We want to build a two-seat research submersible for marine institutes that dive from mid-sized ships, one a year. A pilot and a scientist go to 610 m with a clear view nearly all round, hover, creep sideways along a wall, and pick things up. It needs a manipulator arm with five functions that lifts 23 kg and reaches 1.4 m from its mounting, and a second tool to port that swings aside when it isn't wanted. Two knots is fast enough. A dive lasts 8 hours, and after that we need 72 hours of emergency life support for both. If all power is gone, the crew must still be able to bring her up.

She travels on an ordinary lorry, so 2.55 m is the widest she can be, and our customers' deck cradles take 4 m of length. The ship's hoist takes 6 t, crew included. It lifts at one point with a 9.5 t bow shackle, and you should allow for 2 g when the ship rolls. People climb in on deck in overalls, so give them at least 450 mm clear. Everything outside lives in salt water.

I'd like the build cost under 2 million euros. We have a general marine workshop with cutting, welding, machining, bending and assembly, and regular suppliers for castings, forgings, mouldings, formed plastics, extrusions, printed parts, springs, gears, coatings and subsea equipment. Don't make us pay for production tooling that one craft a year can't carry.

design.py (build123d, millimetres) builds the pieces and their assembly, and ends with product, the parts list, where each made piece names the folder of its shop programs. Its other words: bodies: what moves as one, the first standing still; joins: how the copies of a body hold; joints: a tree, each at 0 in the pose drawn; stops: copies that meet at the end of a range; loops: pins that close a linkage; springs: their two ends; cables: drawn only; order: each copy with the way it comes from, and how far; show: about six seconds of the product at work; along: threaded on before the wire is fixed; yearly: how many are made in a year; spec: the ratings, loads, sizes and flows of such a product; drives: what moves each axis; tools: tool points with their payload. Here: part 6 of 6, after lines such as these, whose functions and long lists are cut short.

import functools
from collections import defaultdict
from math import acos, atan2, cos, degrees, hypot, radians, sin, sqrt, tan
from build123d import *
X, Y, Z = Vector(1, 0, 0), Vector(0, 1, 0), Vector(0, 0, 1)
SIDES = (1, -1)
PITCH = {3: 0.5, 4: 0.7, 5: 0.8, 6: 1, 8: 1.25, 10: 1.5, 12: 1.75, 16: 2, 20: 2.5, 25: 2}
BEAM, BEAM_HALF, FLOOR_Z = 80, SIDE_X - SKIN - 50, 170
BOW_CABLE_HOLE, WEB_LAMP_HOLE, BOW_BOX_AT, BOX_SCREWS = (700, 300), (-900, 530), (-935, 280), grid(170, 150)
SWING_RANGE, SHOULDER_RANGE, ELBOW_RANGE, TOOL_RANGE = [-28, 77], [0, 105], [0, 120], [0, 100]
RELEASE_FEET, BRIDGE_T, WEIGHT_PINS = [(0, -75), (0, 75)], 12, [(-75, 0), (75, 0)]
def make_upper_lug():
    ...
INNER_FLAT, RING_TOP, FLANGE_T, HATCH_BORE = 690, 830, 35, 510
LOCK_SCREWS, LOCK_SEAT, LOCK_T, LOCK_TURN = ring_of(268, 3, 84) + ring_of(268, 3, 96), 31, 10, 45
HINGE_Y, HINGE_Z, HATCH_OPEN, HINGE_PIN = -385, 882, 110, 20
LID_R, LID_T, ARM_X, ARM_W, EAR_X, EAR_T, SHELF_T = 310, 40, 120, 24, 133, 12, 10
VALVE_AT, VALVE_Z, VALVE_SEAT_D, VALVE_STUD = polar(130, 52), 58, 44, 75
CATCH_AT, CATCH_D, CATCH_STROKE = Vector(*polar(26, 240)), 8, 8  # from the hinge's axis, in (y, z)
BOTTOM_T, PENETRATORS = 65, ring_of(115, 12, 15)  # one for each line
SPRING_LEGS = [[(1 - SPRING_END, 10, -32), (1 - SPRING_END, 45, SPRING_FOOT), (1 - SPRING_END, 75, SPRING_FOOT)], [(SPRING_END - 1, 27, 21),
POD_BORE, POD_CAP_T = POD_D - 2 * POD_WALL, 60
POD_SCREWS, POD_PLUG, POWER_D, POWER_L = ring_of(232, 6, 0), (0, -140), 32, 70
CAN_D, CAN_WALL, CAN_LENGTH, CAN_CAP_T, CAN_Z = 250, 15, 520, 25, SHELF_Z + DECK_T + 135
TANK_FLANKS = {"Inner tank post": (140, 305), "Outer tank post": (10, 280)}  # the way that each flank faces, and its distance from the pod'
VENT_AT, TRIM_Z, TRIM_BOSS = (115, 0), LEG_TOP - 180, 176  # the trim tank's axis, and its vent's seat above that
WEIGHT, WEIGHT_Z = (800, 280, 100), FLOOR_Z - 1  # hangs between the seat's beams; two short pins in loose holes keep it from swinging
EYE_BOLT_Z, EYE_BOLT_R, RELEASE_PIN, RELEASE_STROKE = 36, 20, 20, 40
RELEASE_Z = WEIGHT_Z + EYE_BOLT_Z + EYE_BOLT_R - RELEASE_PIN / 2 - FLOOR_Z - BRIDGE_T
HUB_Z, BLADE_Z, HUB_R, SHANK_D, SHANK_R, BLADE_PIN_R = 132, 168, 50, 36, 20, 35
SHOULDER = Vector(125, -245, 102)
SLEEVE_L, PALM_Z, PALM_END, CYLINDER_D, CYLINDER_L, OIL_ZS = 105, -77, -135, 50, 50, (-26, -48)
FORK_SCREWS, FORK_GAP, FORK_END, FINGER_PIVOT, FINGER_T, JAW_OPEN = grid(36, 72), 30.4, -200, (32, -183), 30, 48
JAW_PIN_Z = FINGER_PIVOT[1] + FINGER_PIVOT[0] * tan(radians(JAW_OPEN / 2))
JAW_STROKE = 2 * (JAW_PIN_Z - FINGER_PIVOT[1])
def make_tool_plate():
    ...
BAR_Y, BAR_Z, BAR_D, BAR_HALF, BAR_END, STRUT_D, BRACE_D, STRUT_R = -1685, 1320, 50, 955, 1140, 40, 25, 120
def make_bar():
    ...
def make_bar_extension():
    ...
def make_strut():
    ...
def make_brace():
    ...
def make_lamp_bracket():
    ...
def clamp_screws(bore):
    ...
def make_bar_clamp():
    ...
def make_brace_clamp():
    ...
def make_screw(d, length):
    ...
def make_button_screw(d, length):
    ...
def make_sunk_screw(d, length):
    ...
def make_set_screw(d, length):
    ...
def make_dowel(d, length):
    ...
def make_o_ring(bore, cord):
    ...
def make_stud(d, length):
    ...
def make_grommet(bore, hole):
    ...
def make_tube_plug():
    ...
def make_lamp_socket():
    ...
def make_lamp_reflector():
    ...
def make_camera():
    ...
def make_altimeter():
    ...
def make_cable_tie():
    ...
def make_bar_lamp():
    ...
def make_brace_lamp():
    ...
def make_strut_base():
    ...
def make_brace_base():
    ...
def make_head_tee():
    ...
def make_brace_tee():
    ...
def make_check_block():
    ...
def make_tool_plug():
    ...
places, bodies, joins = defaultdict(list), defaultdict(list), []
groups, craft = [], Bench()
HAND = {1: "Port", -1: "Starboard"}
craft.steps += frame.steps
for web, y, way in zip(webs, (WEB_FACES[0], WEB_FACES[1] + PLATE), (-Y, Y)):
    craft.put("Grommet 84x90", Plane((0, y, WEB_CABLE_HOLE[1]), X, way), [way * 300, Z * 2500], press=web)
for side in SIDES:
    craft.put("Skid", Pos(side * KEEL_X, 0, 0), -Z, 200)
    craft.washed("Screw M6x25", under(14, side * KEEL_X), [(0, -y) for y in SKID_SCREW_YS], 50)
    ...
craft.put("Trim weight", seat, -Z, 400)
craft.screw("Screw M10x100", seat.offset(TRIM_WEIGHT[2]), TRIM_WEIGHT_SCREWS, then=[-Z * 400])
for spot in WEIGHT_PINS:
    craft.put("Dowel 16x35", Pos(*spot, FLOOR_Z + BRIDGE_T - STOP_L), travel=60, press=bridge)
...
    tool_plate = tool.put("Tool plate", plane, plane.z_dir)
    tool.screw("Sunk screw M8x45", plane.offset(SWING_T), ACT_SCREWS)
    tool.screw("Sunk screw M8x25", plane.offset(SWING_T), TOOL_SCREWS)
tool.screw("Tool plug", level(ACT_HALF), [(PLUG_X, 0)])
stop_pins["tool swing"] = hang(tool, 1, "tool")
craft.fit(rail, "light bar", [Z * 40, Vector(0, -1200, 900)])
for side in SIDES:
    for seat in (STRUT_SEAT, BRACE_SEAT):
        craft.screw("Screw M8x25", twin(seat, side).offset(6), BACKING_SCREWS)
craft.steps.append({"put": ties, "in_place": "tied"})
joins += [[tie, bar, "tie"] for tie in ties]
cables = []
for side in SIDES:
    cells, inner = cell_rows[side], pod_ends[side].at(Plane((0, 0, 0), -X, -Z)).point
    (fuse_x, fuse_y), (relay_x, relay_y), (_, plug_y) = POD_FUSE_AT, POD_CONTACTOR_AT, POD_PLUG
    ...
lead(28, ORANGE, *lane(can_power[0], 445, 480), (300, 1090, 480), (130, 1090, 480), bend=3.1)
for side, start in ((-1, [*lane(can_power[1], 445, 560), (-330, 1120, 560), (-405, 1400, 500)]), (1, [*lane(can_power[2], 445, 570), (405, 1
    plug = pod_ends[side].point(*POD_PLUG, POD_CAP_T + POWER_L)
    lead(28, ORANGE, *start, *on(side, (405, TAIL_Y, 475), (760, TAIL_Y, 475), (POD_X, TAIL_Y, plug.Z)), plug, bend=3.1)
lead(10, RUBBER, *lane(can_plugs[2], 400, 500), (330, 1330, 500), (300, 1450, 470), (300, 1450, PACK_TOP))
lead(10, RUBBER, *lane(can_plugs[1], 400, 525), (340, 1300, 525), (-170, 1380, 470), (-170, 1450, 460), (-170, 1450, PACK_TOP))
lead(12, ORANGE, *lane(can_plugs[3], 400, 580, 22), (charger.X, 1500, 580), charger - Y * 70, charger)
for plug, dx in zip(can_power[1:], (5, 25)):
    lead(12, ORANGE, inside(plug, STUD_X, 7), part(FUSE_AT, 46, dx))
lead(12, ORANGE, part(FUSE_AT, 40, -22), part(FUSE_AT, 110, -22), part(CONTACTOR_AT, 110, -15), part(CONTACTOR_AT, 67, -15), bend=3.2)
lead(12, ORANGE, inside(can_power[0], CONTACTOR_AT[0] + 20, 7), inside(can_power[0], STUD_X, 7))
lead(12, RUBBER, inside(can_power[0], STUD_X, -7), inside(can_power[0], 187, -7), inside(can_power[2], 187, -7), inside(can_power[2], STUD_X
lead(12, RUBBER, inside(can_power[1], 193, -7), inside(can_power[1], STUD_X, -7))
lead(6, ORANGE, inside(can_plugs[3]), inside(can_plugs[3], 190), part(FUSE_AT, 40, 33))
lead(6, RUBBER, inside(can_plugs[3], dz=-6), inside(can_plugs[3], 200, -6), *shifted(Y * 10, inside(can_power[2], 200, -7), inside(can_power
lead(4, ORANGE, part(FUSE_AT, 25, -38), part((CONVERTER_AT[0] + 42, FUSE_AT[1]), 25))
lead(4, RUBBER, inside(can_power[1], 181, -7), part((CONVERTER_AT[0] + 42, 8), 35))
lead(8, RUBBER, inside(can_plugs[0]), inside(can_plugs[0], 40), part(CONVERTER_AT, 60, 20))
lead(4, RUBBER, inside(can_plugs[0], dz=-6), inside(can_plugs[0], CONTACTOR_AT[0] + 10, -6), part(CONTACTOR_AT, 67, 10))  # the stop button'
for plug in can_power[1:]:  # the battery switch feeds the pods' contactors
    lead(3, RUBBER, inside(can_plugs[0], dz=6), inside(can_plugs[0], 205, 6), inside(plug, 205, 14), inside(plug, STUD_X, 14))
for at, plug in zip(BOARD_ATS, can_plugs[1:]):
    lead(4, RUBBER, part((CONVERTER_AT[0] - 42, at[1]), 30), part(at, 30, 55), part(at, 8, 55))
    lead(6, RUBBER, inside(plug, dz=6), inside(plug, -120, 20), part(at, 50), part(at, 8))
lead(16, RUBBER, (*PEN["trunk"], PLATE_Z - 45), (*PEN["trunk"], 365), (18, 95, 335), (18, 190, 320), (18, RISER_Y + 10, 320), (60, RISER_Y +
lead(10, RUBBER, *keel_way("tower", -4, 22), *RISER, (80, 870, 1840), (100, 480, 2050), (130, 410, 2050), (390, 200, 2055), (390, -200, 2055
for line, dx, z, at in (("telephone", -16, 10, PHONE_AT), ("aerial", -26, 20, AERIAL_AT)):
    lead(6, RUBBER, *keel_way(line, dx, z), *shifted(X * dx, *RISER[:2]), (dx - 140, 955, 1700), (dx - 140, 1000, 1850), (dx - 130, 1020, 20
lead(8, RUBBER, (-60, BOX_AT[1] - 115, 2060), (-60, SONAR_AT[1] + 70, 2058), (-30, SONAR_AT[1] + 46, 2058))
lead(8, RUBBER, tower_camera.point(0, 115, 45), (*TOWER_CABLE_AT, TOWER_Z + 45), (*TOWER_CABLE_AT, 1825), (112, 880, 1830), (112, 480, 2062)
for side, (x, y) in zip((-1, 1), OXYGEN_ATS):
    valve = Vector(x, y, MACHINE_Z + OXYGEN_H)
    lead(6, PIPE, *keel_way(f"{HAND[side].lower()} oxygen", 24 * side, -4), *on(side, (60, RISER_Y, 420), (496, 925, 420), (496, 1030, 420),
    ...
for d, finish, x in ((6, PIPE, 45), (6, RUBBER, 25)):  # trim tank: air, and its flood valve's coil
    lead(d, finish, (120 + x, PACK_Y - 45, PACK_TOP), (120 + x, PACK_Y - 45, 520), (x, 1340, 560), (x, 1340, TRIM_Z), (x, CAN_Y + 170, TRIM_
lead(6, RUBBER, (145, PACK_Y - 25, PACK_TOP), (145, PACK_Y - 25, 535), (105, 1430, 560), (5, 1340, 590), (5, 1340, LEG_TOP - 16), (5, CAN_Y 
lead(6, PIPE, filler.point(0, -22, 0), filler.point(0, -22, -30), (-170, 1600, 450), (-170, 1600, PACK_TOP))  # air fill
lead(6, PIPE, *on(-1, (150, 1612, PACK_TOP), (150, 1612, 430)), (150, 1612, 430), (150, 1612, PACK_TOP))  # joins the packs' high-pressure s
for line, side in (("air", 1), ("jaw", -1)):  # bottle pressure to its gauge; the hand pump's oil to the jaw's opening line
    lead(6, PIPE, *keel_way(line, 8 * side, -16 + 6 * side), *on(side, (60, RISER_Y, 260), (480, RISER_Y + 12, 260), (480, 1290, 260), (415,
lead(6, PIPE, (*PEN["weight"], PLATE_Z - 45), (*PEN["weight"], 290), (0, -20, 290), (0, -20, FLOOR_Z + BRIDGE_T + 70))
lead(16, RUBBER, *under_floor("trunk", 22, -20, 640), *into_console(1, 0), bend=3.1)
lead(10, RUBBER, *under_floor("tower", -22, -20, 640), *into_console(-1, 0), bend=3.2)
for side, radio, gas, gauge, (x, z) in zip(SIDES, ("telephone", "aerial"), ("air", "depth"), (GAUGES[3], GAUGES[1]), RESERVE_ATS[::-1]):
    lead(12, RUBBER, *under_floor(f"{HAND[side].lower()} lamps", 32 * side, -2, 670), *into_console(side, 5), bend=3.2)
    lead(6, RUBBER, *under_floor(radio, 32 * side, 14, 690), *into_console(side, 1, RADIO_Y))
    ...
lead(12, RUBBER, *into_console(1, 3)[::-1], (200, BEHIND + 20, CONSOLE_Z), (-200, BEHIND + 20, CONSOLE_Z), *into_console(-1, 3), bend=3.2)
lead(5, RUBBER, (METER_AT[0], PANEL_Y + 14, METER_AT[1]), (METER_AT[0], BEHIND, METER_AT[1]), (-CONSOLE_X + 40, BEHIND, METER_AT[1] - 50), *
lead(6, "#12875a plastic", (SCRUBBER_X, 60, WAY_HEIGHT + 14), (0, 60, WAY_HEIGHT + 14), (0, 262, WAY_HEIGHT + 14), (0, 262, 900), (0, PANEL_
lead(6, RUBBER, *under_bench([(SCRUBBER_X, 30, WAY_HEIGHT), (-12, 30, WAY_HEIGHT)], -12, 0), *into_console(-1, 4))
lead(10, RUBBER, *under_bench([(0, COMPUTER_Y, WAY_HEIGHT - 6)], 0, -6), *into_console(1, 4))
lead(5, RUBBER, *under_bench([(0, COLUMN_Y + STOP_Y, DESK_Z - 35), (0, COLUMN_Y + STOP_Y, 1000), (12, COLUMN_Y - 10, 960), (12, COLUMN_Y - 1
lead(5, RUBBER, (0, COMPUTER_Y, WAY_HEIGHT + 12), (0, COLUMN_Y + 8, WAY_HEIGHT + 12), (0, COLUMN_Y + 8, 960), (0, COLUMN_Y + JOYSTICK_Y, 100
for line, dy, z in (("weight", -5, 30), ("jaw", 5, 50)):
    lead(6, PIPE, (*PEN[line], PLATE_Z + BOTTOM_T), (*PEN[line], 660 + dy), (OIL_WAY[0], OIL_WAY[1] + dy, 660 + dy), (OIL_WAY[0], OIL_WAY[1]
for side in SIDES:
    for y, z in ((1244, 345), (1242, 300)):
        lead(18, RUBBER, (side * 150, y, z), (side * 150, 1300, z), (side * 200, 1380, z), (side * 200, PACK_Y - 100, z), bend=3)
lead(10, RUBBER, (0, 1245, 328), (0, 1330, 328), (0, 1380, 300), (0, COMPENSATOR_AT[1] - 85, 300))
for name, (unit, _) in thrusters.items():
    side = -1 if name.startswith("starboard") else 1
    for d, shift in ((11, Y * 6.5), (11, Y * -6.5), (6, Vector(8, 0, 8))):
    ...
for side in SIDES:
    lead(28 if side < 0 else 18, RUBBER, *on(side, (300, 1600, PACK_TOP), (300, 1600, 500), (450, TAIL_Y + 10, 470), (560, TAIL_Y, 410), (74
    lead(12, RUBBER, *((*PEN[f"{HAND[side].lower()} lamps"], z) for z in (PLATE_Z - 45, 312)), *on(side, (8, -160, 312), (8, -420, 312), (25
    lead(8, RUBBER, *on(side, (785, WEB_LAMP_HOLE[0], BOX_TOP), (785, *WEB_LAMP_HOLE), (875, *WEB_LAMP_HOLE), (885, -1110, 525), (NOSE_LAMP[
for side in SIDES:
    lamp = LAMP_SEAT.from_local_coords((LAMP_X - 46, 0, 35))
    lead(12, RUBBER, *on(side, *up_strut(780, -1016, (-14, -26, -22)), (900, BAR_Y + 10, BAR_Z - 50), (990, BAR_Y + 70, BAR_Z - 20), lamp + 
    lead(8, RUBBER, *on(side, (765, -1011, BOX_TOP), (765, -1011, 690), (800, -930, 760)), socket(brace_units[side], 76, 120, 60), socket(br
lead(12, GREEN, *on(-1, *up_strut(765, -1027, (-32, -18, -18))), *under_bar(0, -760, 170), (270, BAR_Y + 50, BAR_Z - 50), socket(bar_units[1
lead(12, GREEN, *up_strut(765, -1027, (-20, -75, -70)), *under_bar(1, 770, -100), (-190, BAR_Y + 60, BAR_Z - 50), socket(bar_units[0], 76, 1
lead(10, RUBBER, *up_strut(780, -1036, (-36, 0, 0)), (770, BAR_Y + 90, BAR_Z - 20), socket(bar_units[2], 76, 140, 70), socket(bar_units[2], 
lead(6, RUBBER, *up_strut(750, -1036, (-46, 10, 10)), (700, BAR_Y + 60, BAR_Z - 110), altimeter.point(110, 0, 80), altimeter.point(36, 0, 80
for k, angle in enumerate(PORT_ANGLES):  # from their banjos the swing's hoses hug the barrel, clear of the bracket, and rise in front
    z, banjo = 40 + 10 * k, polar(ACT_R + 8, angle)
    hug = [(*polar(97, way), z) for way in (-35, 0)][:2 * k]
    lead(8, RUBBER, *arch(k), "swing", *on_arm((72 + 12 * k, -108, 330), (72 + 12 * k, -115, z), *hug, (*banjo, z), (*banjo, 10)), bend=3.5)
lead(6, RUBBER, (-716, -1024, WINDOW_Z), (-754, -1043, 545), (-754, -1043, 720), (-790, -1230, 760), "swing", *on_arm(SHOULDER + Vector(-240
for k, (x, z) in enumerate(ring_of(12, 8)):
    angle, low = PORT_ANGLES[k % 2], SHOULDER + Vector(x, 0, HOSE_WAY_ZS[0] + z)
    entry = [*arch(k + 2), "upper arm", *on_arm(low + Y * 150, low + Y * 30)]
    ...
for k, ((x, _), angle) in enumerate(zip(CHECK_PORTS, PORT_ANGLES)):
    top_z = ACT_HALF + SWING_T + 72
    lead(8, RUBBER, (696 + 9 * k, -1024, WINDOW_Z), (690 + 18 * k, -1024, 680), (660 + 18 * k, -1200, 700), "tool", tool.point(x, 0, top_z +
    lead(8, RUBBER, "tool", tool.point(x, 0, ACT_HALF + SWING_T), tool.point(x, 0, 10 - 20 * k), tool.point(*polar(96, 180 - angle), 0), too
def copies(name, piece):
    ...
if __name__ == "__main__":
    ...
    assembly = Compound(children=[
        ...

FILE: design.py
        *copies("Tool plate", make_tool_plate()),  # Tool plate
        *copies("Check block", make_check_block()),  # Check block
        *copies("Tool plug", make_tool_plug()),  # Tool plug
        *copies("Tool lug", make_upper_lug()),  # Tool lug
        *copies("Bar", make_bar()),  # Bar
        *copies("Head tee", make_head_tee()),  # Head tee
        *copies("Bar extension", make_bar_extension()),  # Bar extension
        *copies("Tube plug", make_tube_plug()),  # Tube plug
        *copies("Lamp bracket", make_lamp_bracket()),  # Lamp bracket
        *copies("Strut", make_strut()),  # Strut
        *copies("Brace tee", make_brace_tee()),  # Brace tee
        *copies("Strut base", make_strut_base()),  # Strut base
        *copies("Brace", make_brace()),  # Brace
        *copies("Brace base", make_brace_base()),  # Brace base
        *copies("Bar clamp", make_bar_clamp()),  # Bar clamp
        *copies("Bar lamp", make_bar_lamp()),  # Bar lamp
        *copies("Camera", make_camera()),  # Camera
        *copies("Altimeter", make_altimeter()),  # Altimeter
        *copies("Cable tie", make_cable_tie()),  # Cable tie
        *copies("Brace clamp", make_brace_clamp()),  # Brace clamp
        *copies("Brace lamp", make_brace_lamp()),  # Brace lamp
        *copies("Lamp socket", make_lamp_socket()),  # Lamp socket
        *copies("Lamp reflector", make_lamp_reflector()),  # Lamp reflector
        *copies("Button screw M5x10", make_button_screw(5, 10)),  # Button screw M5x10
        *copies("Button screw M5x20", make_button_screw(5, 20)),  # Button screw M5x20
        *copies("Button screw M5x30", make_button_screw(5, 30)),  # Button screw M5x30
        *copies("Button screw M6x16", make_button_screw(6, 16)),  # Button screw M6x16
        *copies("Button screw M6x20", make_button_screw(6, 20)),  # Button screw M6x20
        *copies("Button screw M8x16", make_button_screw(8, 16)),  # Button screw M8x16
        *copies("Button screw M8x25", make_button_screw(8, 25)),  # Button screw M8x25
        *copies("Button screw M8x80", make_button_screw(8, 80)),  # Button screw M8x80
        *copies("Dowel 10x100", make_dowel(10, 100)),  # Dowel 10x100
        *copies("Dowel 10x50", make_dowel(10, 50)),  # Dowel 10x50
        *copies("Dowel 16x35", make_dowel(16, 35)),  # Dowel 16x35
        *copies("Dowel 6x70", make_dowel(6, 70)),  # Dowel 6x70
        *copies("Dowel 8x28", make_dowel(8, 28)),  # Dowel 8x28
        *copies("Grommet 20x30", make_grommet(20, 30)),  # Grommet 20x30
        *copies("Grommet 224x240", make_grommet(224, 240)),  # Grommet 224x240
        *copies("Grommet 24x30", make_grommet(24, 30)),  # Grommet 24x30
        *copies("Grommet 34x40", make_grommet(34, 40)),  # Grommet 34x40
        *copies("Grommet 44x50", make_grommet(44, 50)),  # Grommet 44x50
        *copies("Grommet 84x90", make_grommet(84, 90)),  # Grommet 84x90
        *copies("O ring 116x2.5", make_o_ring(116, 2.5)),  # O ring 116x2.5
        *copies("O ring 20x3", make_o_ring(20, 3)),  # O ring 20x3
        *copies("O ring 214x3.5", make_o_ring(214, 3.5)),  # O ring 214x3.5
        *copies("O ring 35x2.5", make_o_ring(35, 2.5)),  # O ring 35x2.5
        *copies("O ring 40x2.5", make_o_ring(40, 2.5)),  # O ring 40x2.5
        *copies("O ring 438x5", make_o_ring(438, 5)),  # O ring 438x5
        *copies("O ring 47x2.5", make_o_ring(47, 2.5)),  # O ring 47x2.5
        *copies("O ring 585x5", make_o_ring(585, 5)),  # O ring 585x5
        *copies("O ring 660x5", make_o_ring(660, 5)),  # O ring 660x5
        *copies("O ring 7x2", make_o_ring(7, 2)),  # O ring 7x2
        *copies("Screw M10x100", make_screw(10, 100)),  # Screw M10x100
        *copies("Screw M10x110", make_screw(10, 110)),  # Screw M10x110
        *copies("Screw M10x20", make_screw(10, 20)),  # Screw M10x20
        *copies("Screw M10x25", make_screw(10, 25)),  # Screw M10x25
        *copies("Screw M10x30", make_screw(10, 30)),  # Screw M10x30
        *copies("Screw M10x35", make_screw(10, 35)),  # Screw M10x35
        *copies("Screw M12x25", make_screw(12, 25)),  # Screw M12x25
        *copies("Screw M12x30", make_screw(12, 30)),  # Screw M12x30
        *copies("Screw M12x40", make_screw(12, 40)),  # Screw M12x40
        *copies("Screw M12x55", make_screw(12, 55)),  # Screw M12x55
        *copies("Screw M20x60", make_screw(20, 60)),  # Screw M20x60
        *copies("Screw M3x12", make_screw(3, 12)),  # Screw M3x12
        *copies("Screw M4x10", make_screw(4, 10)),  # Screw M4x10
        *copies("Screw M5x10", make_screw(5, 10)),  # Screw M5x10
        *copies("Screw M5x30", make_screw(5, 30)),  # Screw M5x30
        *copies("Screw M6x12", make_screw(6, 12)),  # Screw M6x12
        *copies("Screw M6x16", make_screw(6, 16)),  # Screw M6x16
        *copies("Screw M6x20", make_screw(6, 20)),  # Screw M6x20
        *copies("Screw M6x25", make_screw(6, 25)),  # Screw M6x25
        *copies("Screw M6x35", make_screw(6, 35)),  # Screw M6x35
        *copies("Screw M6x40", make_screw(6, 40)),  # Screw M6x40
        *copies("Screw M6x55", make_screw(6, 55)),  # Screw M6x55
        *copies("Screw M6x80", make_screw(6, 80)),  # Screw M6x80
        *copies("Screw M8x12", make_screw(8, 12)),  # Screw M8x12
        *copies("Screw M8x14", make_screw(8, 14)),  # Screw M8x14
        *copies("Screw M8x16", make_screw(8, 16)),  # Screw M8x16
        *copies("Screw M8x20", make_screw(8, 20)),  # Screw M8x20
        *copies("Screw M8x25", make_screw(8, 25)),  # Screw M8x25

        *copies("Screw M8x30", make_screw(8, 30)),  # Screw M8x30
        *copies("Screw M8x35", make_screw(8, 35)),  # Screw M8x35
        *copies("Screw M8x40", make_screw(8, 40)),  # Screw M8x40
        *copies("Screw M8x80", make_screw(8, 80)),  # Screw M8x80
        *copies("Set screw M6x12", make_set_screw(6, 12)),  # Set screw M6x12
        *copies("Stud M12x355", make_stud(12, 355)),  # Stud M12x355
        *copies("Stud M8x45", make_stud(8, 45)),  # Stud M8x45
        *copies("Sunk screw M5x20", make_sunk_screw(5, 20)),  # Sunk screw M5x20
        *copies("Sunk screw M6x20", make_sunk_screw(6, 20)),  # Sunk screw M6x20
        *copies("Sunk screw M8x25", make_sunk_screw(8, 25)),  # Sunk screw M8x25
        *copies("Sunk screw M8x30", make_sunk_screw(8, 30)),  # Sunk screw M8x30
        *copies("Sunk screw M8x40", make_sunk_screw(8, 40)),  # Sunk screw M8x40
        *copies("Sunk screw M8x45", make_sunk_screw(8, 45)),  # Sunk screw M8x45
    ])

YELLOW, YELLOW_SHELL, BLACK, DARK, BLUE = "#f2c200 paint", "#f2c200 plastic", "#18181a paint", "#3a3836 anodised aluminium", "#2f4a73 paint"
STAINLESS, ALLOY, SHEET_ALLOY = "stainless steel 316", "aluminium 6061-T6", "aluminium 5052-H32"
MADE = [
    ("ASA", YELLOW_SHELL, [f"{hand} {shell}" for hand in HAND.values() for shell in ("door", "hull", "nose", "cheek", "tail", "tower")] + ["Fairing", "Stern cover"]),
    ("HDPE", YELLOW_SHELL, ["Duct", "Nose shoe"]),
    ("HDPE", "#d5d5d2 plastic", ["Rubbing strip"]),
    ("ASA", "#d5d5d2 plastic", ["Soft tank", "Tank end"]),
    ("HDPE", "black plastic", ["Skid"]),
    ("acrylic", "clear", ["Fin"]),
    ("PC", "clear", ["Cone gasket"]),
    ("PA12", "#3b3a35 plastic", ["Blade"]),
    ("PA12", "#d8d8d4 plastic", ["Bar clamp", "Brace clamp"]),
    ("acetal (POM)", "black plastic", ["Thrust washer"]),
    ("phosphor bronze", "bronze", ["Bush", "Long bush"]),
    ("FR4", "green", ["Valve driver"]),
    ("structural steel S355", "grey paint", ["Drop weight", "Trim weight"]),
    (STAINLESS, YELLOW, ["Keel rail", "Cross beam", "Seat web", "Seat plate", "Machine deck", "Front leg", "Aft leg", "Shelf", "Thruster rail", "Thruster pad", "Top rail", "Thruster stand", "Tower post", "Head beam", "Top bar", "Girder", "Tie", "Diagonal", "Gusset", "Stern post", "Release bridge", "Eye plate", "Lifting eye",
                         "Link lug", "Cradle floor", "Cradle cheek", "Chine", "Bow stringer", "Stringer", "Saddle", *TANK_FLANKS, "Side rail", "Inner tab", "Outer tab", "Bow bulkhead", "Bow web", "Bow brace", "Nose knee", "Brace knee", "Cheek bar", "Bracket back", "Lower lug", "Upper lug", "Door keeper"]),
    (STAINLESS, BLACK, ["Tool lug", "Bar", "Bar extension", "Strut", "Brace", "Lamp bracket"]),
    (STAINLESS, "stainless steel", ["Guard hoop", "Backing plate", "Foam strap", "Lock ring", "Lock shaft", "Lock spider", "Hinge pin", "Propeller shaft", "Rotor", "Wrist spindle", "Wrist collar", "Finger fork", "Finger", "Hatch link"]),
    (ALLOY, YELLOW, ["Thruster pod", "Pod nose", "Pedestal", "Toed pedestal", "Thruster foot", "Duct stay", "Propeller hub", "Propeller cap", "Hatch ring", "Lid", "Lid arm", "Hinge ear", "Catch ear", "Bottom plate"]),
    (ALLOY, DARK, ["Barrel", "End cap", "Vane", "Dam", "Hub cap", "Swing foot", "Swing top", "Shoulder base", "Yoke cheek", "Arm side", "Arm web", "Elbow cheek", "Forearm", "Wrist plate", "Tool plate", "Tool beam",
                   "Bearing spacer", "Seal retainer", "Pod tube", "Pod cap", "Power cap", "Can tube", "Can cap", "Connector cap", "Retaining ring", "Cabin floor", "Starboard floor", "Floor post"]),
    (ALLOY, "aluminium", ["Wrist sleeve", "Shoulder disc", "Elbow cap", "Tool end", "Instrument shelf"]),
    (ALLOY, BLUE, ["Console column", "Column foot", "Console lid", "Side console", "Console end", "Console foot", "Panel post", "Panel rib"]),
    (SHEET_ALLOY, "#5a4a3c anodised aluminium", ["Base cover"]),
    (SHEET_ALLOY, YELLOW, ["Spine", "Spine cover", "Transom"]),
    (SHEET_ALLOY, BLUE, ["Port name plate", "Starboard name plate", "Name tab", "Bench", "Rear panel", "Panel wing", "Panel tether"]),
    (SHEET_ALLOY, BLACK, ["Stay"]),
    (SHEET_ALLOY, "aluminium", ["Battery tray", "Can foot", "Chassis"]),
]
pieces = {name: {"folder": name.lower().replace(" ", "_"), "material": material, "finish": finish} for material, finish, names in MADE for name in names}
pieces["Tool lug"]["folder"] = "upper_lug"


def bought(name, what, finish, material, grams=None, threads=()):
    pieces[name] = {"bought": what, "finish": finish, "material": material, **({"grams": grams} if grams else {}), **({"threads": list(threads)} if threads else {})}


def stud(d, length, top=0, pitch=None):
    return [{"male": True, "d": d, "pitch": pitch or PITCH[d], "from": [0, 0, top], "to": [0, 0, top - length]}]


def taps(d, points, depth):
    return [{"male": False, "d": d, "pitch": PITCH[d], "from": [x, y, 0], "to": [x, y, depth]} for x, y in points]


STANDARDS = {"Screw": "ISO4762", "Button screw": "ISO7380", "Sunk screw": "ISO10642", "Set screw": "ISO4026", "Dowel": "ISO2338", "O ring": "ORING", "Nut": "ISO4032", "Washer": "ISO7089", "Stud": "ROD"}
for name in places:
    kind, _, size = name.rpartition(" ")
    if kind == "O ring":
        bought(name, f"ORING {size}", "black rubber", "rubber NBR")
    elif kind == "Grommet":
        bought(name, f"rubber grommet {size}", "black rubber", "rubber EPDM")
    elif kind in STANDARDS:
        bought(name, f"{STANDARDS[kind]} {size}", "stainless steel", STAINLESS)
pieces["O ring 585x5"]["material"] = "rubber NBR 55 Shore"
bought("Hemisphere", "cast acrylic hemisphere 1690 x 95, annealed and polished", "clear", "acrylic")
bought("Bearing inner ring", "BEARING 6205", "steel", "bearing steel 100Cr6")
bought("Bearing outer ring", "BEARING 6205", "steel", "bearing steel 100Cr6")
bought("Lip seal", "rotary shaft seal 25 x 38 x 7 for 10 bar", "black rubber", "rubber NBR")
bought("Key", "parallel key DIN 6885 A 6 x 6 x 40", "stainless steel", STAINLESS)
bought("Lock washer", "wide washer ISO 7093 10.5 x 30 x 2.5", "stainless steel", STAINLESS)
bought("Hinge washer", "wide washer ISO 7093 8.4 x 24 x 2", "stainless steel", STAINLESS)
bought("Tether sleeve", "spacer 6.4 x 10 x 5", "stainless steel", STAINLESS)
bought("Tether washer", "wide washer ISO 7093 6.4 x 18 x 1.6", "stainless steel", STAINLESS)
bought("Link sleeve", "spacer 13 x 20 x 40", "stainless steel", STAINLESS)
bought("Plunger body", "spring-loaded index plunger M16 x 1.5, pin 8", "stainless steel", STAINLESS, 60, stud(16, EAR_T, pitch=1.5))
bought("Plunger pin", "spring-loaded index plunger M16 x 1.5, pin 8", "black plastic", STAINLESS, 30)
bought("Wide washer", "wide washer ISO 7093 13 x 37 x 3", "stainless steel", STAINLESS)
bought("Anode", "zinc hull anode 2.5 kg", "zinc", "zinc", 2700)
bought("Duct sleeve", "spacer 8.4 x 12 x 62", "stainless steel", STAINLESS)
bought("Board spacer", "spacer 3.2 x 6 x 6", "white plastic", "PA6")
bought("Grip", "handle 25 x 70 with M8 stud", "black plastic", "PA6", 60, stud(8, 8))
bought("Cell buffer", "rubber block 160 x 100, cut to length", "black rubber", "rubber EPDM")
bought("Vane seal", "vane seal 3.6 x 3.5", "black rubber", "rubber NBR")
bought("Dam seal", "vane seal 3.6 x 3.5, endless", "black rubber", "rubber NBR")
bought("Hub seal", "flat seal 47 x 60 x 2.5", "black rubber", "rubber NBR")
bought("Spring arbor", "acetal tube 20.5 x 50, cut to length", "black plastic", "acetal (POM)")
bought("Hatch spring", "torsion spring, wire 12.5, 82 across, 15.4 coils, stainless, 65 N m a radian", "stainless steel", "stainless spring steel 301", 3400)
bought("Motor case", "hydraulic piston motor 19 cm3, 210 bar, O-ring flange, no shaft seal", "dark grey paint", "cast iron", 3600)
bought("Motor shaft", "hydraulic piston motor 19 cm3, 210 bar, O-ring flange, no shaft seal", "steel", "alloy steel 42CrMo4", 75)
bought("Wrist motor", "hydraulic orbital motor 50 cm3, 140 bar", "dark grey paint", "cast iron", 3600)
bought("Wrist motor shaft", "hydraulic orbital motor 50 cm3, 140 bar", "steel", "alloy steel 42CrMo4", 125)
bought("Jaw cylinder", "hydraulic cartridge cylinder 32 / 16 x 30, double acting, with spigot ports", "stainless steel", STAINLESS, 500)
bought("Jaw rod", "hydraulic cartridge cylinder 32 / 16 x 30, double acting, with spigot ports", "chrome", STAINLESS, 150)
bought("Power unit", "hydraulic power unit: oil-filled DC motor 120 V 15 kW with soft starter, piston pump 210 bar, filter", "dark grey paint", "cast iron", 171000)
bought("Valve pack", "oil-filled valve pack: oil valves with pilot checks and reducers, air reducer 200 to 8 bar over the sea and air valves, hand pump inlet, coils 24 V 0.2 A", "dark grey paint", ALLOY, 28000)
bought("Compensator", "spring-loaded oil compensator 5 l, 0.7 bar", "dark grey paint", ALLOY, 11000)
bought("Arm compensator", "oil compensator 0.5 l", "aluminium", ALLOY, 1500, stud(20, 20))
bought("Cheek washer", "acetal thrust washer 41 x 80 x 2", "black plastic", "acetal (POM)")
bought("Banjo", "banjo fitting M12 x 1.5 for 8 mm hose", "stainless steel", STAINLESS, 60, stud(12, 12, pitch=1.5))
bought("Check block", "dual pilot check valve block", "stainless steel", STAINLESS, 1500)
bought("Release unit", "hydraulic pin release, 10 kN, spring closed", "stainless steel", STAINLESS, 5500)
bought("Release pin", "hydraulic pin release, 10 kN, spring closed", "chrome", STAINLESS, 250)
bought("Eye bolt", "eye bolt ISO 3266 M20", "stainless steel", STAINLESS, 450, stud(20, 30))
bought("Pod clamp", "weld-on band clamp 480 x 60 with two bolts and insulating liner", "stainless steel", STAINLESS, 3300)
bought("Tank seal", "rubber strip 12 x 5, cut to length", "black rubber", "rubber EPDM")
bought("Cell packing", "polyethylene packing foam, 100 kg/m3, cut to shape", "black plastic", "foam", 1700)
bought("Catalyst", "hydrogen catalyst with hydrogen and leak sensors 24 V", "aluminium", ALLOY, 300, stud(8, 10))
bought("Charging socket", "underwater charging socket 120 V 40 A with blanking cap, fuse and blocking diode", "black plastic", "acetal (POM)", 700)
bought("Fill panel", "gas fill panel: keyed air and oxygen fill valves 200 bar with caps", "stainless steel", STAINLESS, 1500)
bought("Trim tank", "pressure tank 55 l, 70 bar, with lugs and flood valve 24 V", "stainless steel", STAINLESS, 82000, [{"male": False, "d": 20, "pitch": 1.5, "from": [0, 0, TRIM_BOSS], "to": [0, 0, TRIM_BOSS - 20]}])
bought("Trim vent", "underwater solenoid valve M20 x 1.5, 70 bar either way, shut without power, coil 24 V 0.2 A", "stainless steel", STAINLESS, 600, stud(20, 16, pitch=1.5))
bought("Gas bottle", "air bottle 40 l, 200 bar", YELLOW, "alloy steel 42CrMo4", 56000, [{"male": False, "d": 25, "pitch": 2, "from": [0, 0, 1325], "to": [0, 0, 1300]}])
bought("Bottle valve", "bottle stop valve M25x2, 200 bar, with burst disc", "chrome", "brass CW617N", 1200, stud(25, 22))
bought("Oxygen bottle", "oxygen cylinder 13 l, 200 bar, with valve and foot", "white paint", "alloy steel 42CrMo4", 22000)
FOAM_LITRES = {"Keel foam": 305.1, "Belly foam": 159.3, "Foam block": 76.4, "Long bilge foam": 65, "Short bilge foam": 19.8, "Stern foam": 95.1,
               **{f"{hand} {place} foam": litres for hand in HAND.values() for place, litres in (("tail", 40.5), ("tower", 47.2), ("brow", 20.4))}}
for name, litres in FOAM_LITRES.items():
    bought(name, f"{name.lower()}: syntactic buoyancy module for 1,000 m, 385 kg/m3, cut to shape", YELLOW_SHELL, "syntactic foam", round(385 * litres))
bought("Vent valve", "tank vent valve 24 V on a bonded boss", "black plastic", "ABS", 150)
bought("Hatch valve", "equalising valve M20, worked from either side", "stainless steel", STAINLESS, 300, stud(20, VALVE_STUD))
bought("Hand pump", "hydraulic hand pump 200 bar with reservoir and two-way selector", "dark grey paint", ALLOY, 1200)
bought("Battery", "sealed lead-acid battery 12 V 115 Ah", "dark grey plastic", "ABS", 36000)
bought("Connector", "underwater bulkhead connector M20 with plug, 4 x 30 A and 18 x 3 A, each with its own keying", "black rubber", STAINLESS, 350, stud(20, CAN_CAP_T + 18))
bought("Power connector", "underwater bulkhead connector M32 x 1.5 with keyed plug, 2 x 200 A and 4 pilot contacts", "#d9641c plastic", STAINLESS, 900, stud(POWER_D, POD_CAP_T, pitch=1.5))
bought("Penetrator", "hull penetrator M20 for one cable, with moulded pins, 610 m", "stainless steel", STAINLESS, 400, stud(20, BOTTOM_T))
bought("Pipe gland", "hull gland M20 for one 6 mm pipe, with flow fuse, 610 m", "stainless steel", STAINLESS, 400, stud(20, BOTTOM_T))
bought("Hull stop valve", "hull stop valve M20 for oxygen, 200 bar, with extended spindle", "chrome", "brass CW617N", 900, stud(20, BOTTOM_T))
bought("Oxygen panel", "oxygen panel: changeover valve, reducer 200 to 3 bar, needle valve and flowmeter 0 to 3 l/min", "white paint", ALLOY, 1800)
bought("Spare absorbent", "sealed case with 5 kg of lithium hydroxide cartridges", "grey paint", SHEET_ALLOY, 6500)
bought("Radio", "VHF marine radio 24 V 6 W with microphone", "dark grey plastic", "ABS", 900)
bought("Telephone set", "acoustic underwater telephone 25 kHz, 24 V 3 W, with headset", "dark grey paint", SHEET_ALLOY, 1200)
bought("Meter", "battery and insulation meter 24 V, 100 mm, back stud M10", "light grey paint", STAINLESS, 400, stud(10, 14))
bought("Relief valve", "purge and relief valve M20", "stainless steel", STAINLESS, 200, stud(20, 25))
bought("Contactor", "DC contactor 120 V 200 A, coil 24 V", "black plastic", "PA6-GF30", 500)
bought("Pod contactor", "DC contactor 120 V 200 A, two poles, coil 24 V", "black plastic", "PA6-GF30", 700)
bought("Fuse", "fuse 175 A in holder", "white plastic", "bakelite", 200)
bought("Converter", "DC converter 120 V to 24 V 1200 W, isolated, with input and output fuses and insulation monitor", "aluminium", ALLOY, 1400)
bought("Scrubber", "carbon dioxide scrubber 24 V 20 W, loaded from the top, with oxygen and carbon dioxide sensors", "grey paint", SHEET_ALLOY, 12000)
bought("Emergency battery", "sealed lead-acid battery 24 V 40 Ah in case, with 20 A fuse", "dark grey plastic", "ABS", 27000)
bought("Computer", "control computer 24 V 40 W with RS-485, and screen for sonar, cameras, depth and heading", "light grey paint", SHEET_ALLOY, 7500)
bought("Switch panel", "switch and breaker panel 24 V 63 A, with battery switch", "dark grey paint", SHEET_ALLOY, 2000)
bought("Breathing set", "closed-circuit breathing set with 100 l of chemical oxygen and goggles, in a quick-opening case", "#d9641c plastic", "ABS", 4000)
bought("Gauge", "pressure gauge 100 mm, back stud M10", "light grey paint", STAINLESS, 500, stud(10, 14))
bought("Joystick", "three-axis joystick 5 V", "black plastic", "PA6", 500)
bought("Stop button", "emergency stop button 24 V 3 A", "red plastic", "PA6", 80, stud(20, 35, pitch=1))
bought("Seat cushion", "seat cushion on a plywood base", "#55565a fabric", "foam", 2200)
bought("Back cushion", "back cushion", "#2b3850 fabric", "foam", 1500)
bought("Junction box", "oil-filled junction box", "#8b8a80 paint", ALLOY, 5000, taps(6, BOX_SCREWS, 14))
bought("Sonar", "scanning sonar head 24 V 15 W", "black plastic", ALLOY, 3500)
bought("Compass", "heading and depth sensor 24 V", "black plastic", ALLOY, 400, stud(10, 10))
bought("Beacon", "strobe and radio beacon with own cell", "#2a2c30 plastic", ALLOY, 700, stud(10, 12))
bought("Aerial", "VHF whip aerial", "white plastic", "PA6", 120, stud(12, 18))
bought("Telephone head", "acoustic telephone transducer 25 kHz with guard", "stainless steel", STAINLESS, 1800, stud(12, 18))
bought("Nose lamp", "underwater lamp 24 V 50 W", "#55524e paint", STAINLESS, 600)
bought("Lamp socket", "underwater floodlight 24 V 250 W", "black plastic", ALLOY, 1200, taps(6, [(-22, 0), (22, 0)], 14))
bought("Lamp reflector", "underwater floodlight 24 V 250 W", "#e6dccd paint", ALLOY, 1800)
bought("Camera", "underwater video camera 24 V 6 W", "aluminium", ALLOY, 1600, taps(6, clamp_screws(BAR_D), 15))
bought("Tower camera", "wide-angle underwater video camera with lamp ring, 150 degrees in water, 24 V 20 W", "aluminium", ALLOY, 1700, taps(6, clamp_screws(BAR_D), 15))
bought("Altimeter", "echo sounder 24 V 2 W", "light grey paint", ALLOY, 900, taps(6, clamp_screws(BAR_D), 15))
bought("Cable tie", "cable tie 7.6 x 370", "black plastic", "PA6", 5)
pieces["Cable tie"]["flexible"] = True
bought("Bar lamp", "underwater spot lamp 24 V 50 W", "#22262e paint", ALLOY, 1100, taps(6, clamp_screws(BAR_D), 15))
bought("Brace lamp", "underwater work lamp 24 V 50 W", "#22262e paint", ALLOY, 1000, taps(6, clamp_screws(BRACE_D), 15))
bought("Tube plug", "ribbed plug for 40 x 2 tube, with flood hole", "black plastic", "HDPE")
bought("Tool plug", "knob 52 x 55 with M8 stud", "#e0405a plastic", "PA6", 120, stud(8, 10))
for name, what in (("Strut base", "rail base 60 deg for 40 mm tube"), ("Brace base", "rail base 30 deg for 25 mm tube"), ("Head tee", "rail tee 60 deg, 50 x 40"), ("Brace tee", "rail tee 30 deg, 40 x 25")):
    bought(name, f"weld-on {what}", BLACK, STAINLESS)


def hinge_at(name, on, moves, at, axis, span=None, **more):
    return {"name": name, "type": "hinge", "on": on, "moves": moves, "at": list(at), "axis": list(axis), **({"range": span} if span else {}), **more}


def slide_at(name, on, moves, at, axis, stroke, **more):
    return {**hinge_at(name, on, moves, at, axis, [0, stroke], **more), "type": "slide"}


def drive(joint, by, rated, peak, speed, brake=False):
    return {"joint": joint, "by": by, "rated": rated, "peak": peak, "speed": speed, "brake": brake}


# A vane gives 86 x (60^2 - 30^2) / 2 mm3 x pressure: 1,045 N m at 90 bar and 1,160 at the relief's 100, less 17% for its seals and bushes. Pilot check valves hold the arm.
VANE_DRIVE = (860, 960, 20)
# The wrist's 50 cm3 motor gives 72 N m at 90 bar and 80 at the relief's 100, less 16% for its friction.
WRIST_DRIVE = (60, 67, 120)
# A thruster's motor gives 38 N m at 140 bar, for 1.1 kN of thrust, and turns at up to 650 rpm. Two drive the craft at 2.3 knots, or 2.6 at the full 210 bar.
THRUSTER_DRIVE = (38, 57, 3900)
product = {
    "name": "Two-seat acrylic submersible with manipulator arm",
    "yearly": 1,
    "pieces": pieces,
    "bodies": {"hull": [], **{name: copies for name, copies in bodies.items() if name != "hull"}},
    "joins": joins,
    "joints": [
        *(hinge_at(name, "hull", name, unit.point(0, 0, BLADE_Z), unit.way(Z)) for name, (unit, _) in thrusters.items()),
        hinge_at("hatch", "hull", "hatch", top.point(0, HINGE_Y, HINGE_Z), X, [0, HATCH_OPEN], after={"hatch lock": LOCK_TURN}, holds_by="hand"),  # a hand holds it only on its way: shut, the bars hold it, and open, the catch
        hinge_at("hatch lock", "hatch", "lock", top.point(0, 0, RING_TOP), Z, [0, LOCK_TURN], holds_by=[lock_seals[0], lid]),
        slide_at("hatch catch", "hull", "catch", catch.point(0, 0, 0), -X, CATCH_STROKE, after={"hatch lock": LOCK_TURN, "hatch": HATCH_OPEN}, holds_by=plunger),
        slide_at("weight release", "hull", "release pin", (0, 0, FLOOR_Z + BRIDGE_T + RELEASE_Z), X, RELEASE_STROKE, holds_by=release),
        slide_at("weight drop", "hull", "drop weight", (0, 0, WEIGHT_Z), -Z, 66, after={"weight release": RELEASE_STROKE}, comes_out=True, holds_by=[eye_bolt, release[1]]),
        hinge_at("arm swing", "hull", "swing", arm.point(0, 0, 0), Z, SWING_RANGE),
        hinge_at("shoulder", "swing", "upper arm", arm.point(SHOULDER), X, SHOULDER_RANGE, after={"elbow": 60}),
        hinge_at("elbow", "upper arm", "forearm", arm.point(ELBOW), -X, ELBOW_RANGE, after={"shoulder": 25}),
        hinge_at("wrist roll", "forearm", "hand", wrist.point(0, 0, -40), Z),
        slide_at("jaw", "hand", "jaw rod", wrist.point(0, 0, PALM_END), -Z, JAW_STROKE),
        *(hinge_at(f"finger {k + 1}", "hand", f"finger {k + 1}", wrist.point(side * FINGER_PIVOT[0], 0, FINGER_PIVOT[1]), -Y * side) for k, side in enumerate(SIDES)),
        hinge_at("tool swing", "hull", "tool", tool.point(0, 0, 0), Z, TOOL_RANGE),
    ],

    "loops": [{"between": [f"finger {k + 1}", "jaw rod"], "type": "slot", "at": list(wrist.point(0, side * 10, JAW_PIN_Z)), "axis": [0, 1, 0],
               "along": [-side * cos(radians(JAW_OPEN / 2)), 0, sin(radians(JAW_OPEN / 2))]} for k, side in enumerate(SIDES)],
    "stops": [{"joint": "hatch", "at": 0, "between": [lid, hatch_ring]}, {"joint": "hatch", "at": HATCH_OPEN, "between": [lid_arms[0], instrument_shelf]},
              *({"joint": "hatch lock", "at": at, "between": [spider, pin]} for at, pin in zip((0, LOCK_TURN), lock_stops)),
              *({"joint": joint, "at": at, "between": [stop_pins[joint], plate]} for joint, span, plate in (
                  ("arm swing", SWING_RANGE, swing_top), ("shoulder", SHOULDER_RANGE, arm_side), ("elbow", ELBOW_RANGE, arm_side), ("tool swing", TOOL_RANGE, tool_plate)) for at in span)],
    "springs": [{"copy": hatch_spring, "from": ["hull", list(top.point(Vector(0, HINGE_Y, HINGE_Z) + SPRING_LEGS[0][-1]))], "to": ["hatch", list(top.point(Vector(0, HINGE_Y, HINGE_Z) + SPRING_LEGS[1][-1]))]}],
    "drives": [
        *(drive(name, motor, *THRUSTER_DRIVE) for name, (_, motor) in thrusters.items()),
        drive("arm swing", swing_drive, *VANE_DRIVE), drive("shoulder", shoulder_drive, *VANE_DRIVE), drive("elbow", elbow_drive, *VANE_DRIVE), drive("tool swing", tool_drive, *VANE_DRIVE),
        drive("wrist roll", wrist_drive, *WRIST_DRIVE), drive("jaw", jaw_drive, 3000, 3300, 15),
    ],
    "tools": [{"on": fingers[0], "at": list(wrist.point(0, 0, FINGER_PIVOT[1] - 92)), "payload_kg": 23}],
    # Rail 120 V: two pods in parallel, each with ten 12 V 115 Ah batteries in series, a 175 A fuse and a two-pole contactor, which the cabin's battery switch holds in.
    #   28 mm cables (2 x 50 mm2, 200 A) and keyed power connectors lead to the electronics bottle, and past its 175 A fuse and 200 A contactor to the power unit's motor
    #   (15 kW: 152 A at 112 V and 88%, with a soft starter). The stop button's loop runs by the port panel and the cabin trunk straight to that contactor's coil: all drives stop.
    #   The charging socket in the transom (40 A) feeds the pods by a 12 mm cable. An insulation monitor watches the rail, and the cabin's meter shows it.
    # Rail 24 V: converter 1,200 W (50 A), fed behind the fuse. Two valve drivers with sixteen 0.2 A outputs each reach the valve packs by 10 mm cables. Starboard: two
    #   thrusters, the arm's five functions, blow and vent (16). Port: three thrusters, the tool, blow and vent, the trim tank's blow, flood and vent (13).
    #   The 16 mm cabin trunk feeds the port switch panel, and a 12 mm link the starboard one. They feed the computer (joystick, RS-485 to the drivers), scrubber, radio,
    #   telephone and meter (4 A), by 12 mm trunks the bow junction boxes (floodlights, lamps, camera, altimeter: 33 A), and by a 10 mm one the tower box (sonar, compass, tower camera: 2 A).
    #   Each panel takes a 24 V 40 Ah emergency battery: together they run scrubber and telephone for 83 h, and close the pods' contactors at the start.
    # Oil, 210 bar: pump, 18 mm hoses, valve packs; a pair of 11 mm hoses and a 6 mm leak line to each thruster motor, and a pair of 8 mm to each vane actuator
    #   and the wrist motor (reduced to 90 bar) and to the jaw (55 bar). The drives have no encoders or brakes: the pilot steers by sight, pilot check valves hold the arms,
    #   and stop pins end their ranges. Without any power, the cabin's hand pump drops the weight or opens the jaw.
    # Air: 6 mm pipes join both bottles, both valve packs, the fill panel and the cabin's gauge at 200 bar. Behind each pack's reducer it blows the soft tanks and the trim tank.
    #   Each tank has a vent valve on its top. Air and oxygen are filled at the transom.
    # Oxygen, 2 x 2,600 l, or 86 h for two: each bottle has its own pipe, hull stop valve and gauge, on the far side of the bottom plate from the oil lines.
    #   The oxygen panel reduces it and meters it into the scrubber's outlet.
    "cables": cables,
    "order": craft.steps,
    "show": [
        {"move": {"shoulder": 25, "elbow": 55, "tool swing": 70, **{name: 540 for name in thrusters}}, "seconds": 1.2},
        {"move": {"shoulder": 65, "elbow": 105, "arm swing": 25, "jaw": JAW_STROKE, **{name: 1080 for name in thrusters}}, "seconds": 1.4},
        {"move": {"wrist roll": 180, "jaw": 0, **{name: 1440 for name in thrusters}}, "seconds": 1},
        {"move": {"shoulder": 25, "elbow": 55, "arm swing": 0, "wrist roll": 0, "hatch lock": LOCK_TURN}, "seconds": 1.2},
        {"move": {"shoulder": 0, "elbow": 0, "tool swing": 0, "hatch": HATCH_OPEN}, "seconds": 1.4},
        {"move": {"hatch catch": CATCH_STROKE}, "seconds": 0.3},
    ],
    "spec": {"size": [2450, 3500, None], "grams": 5300000, "volts": 120, "watts": 15000},
}
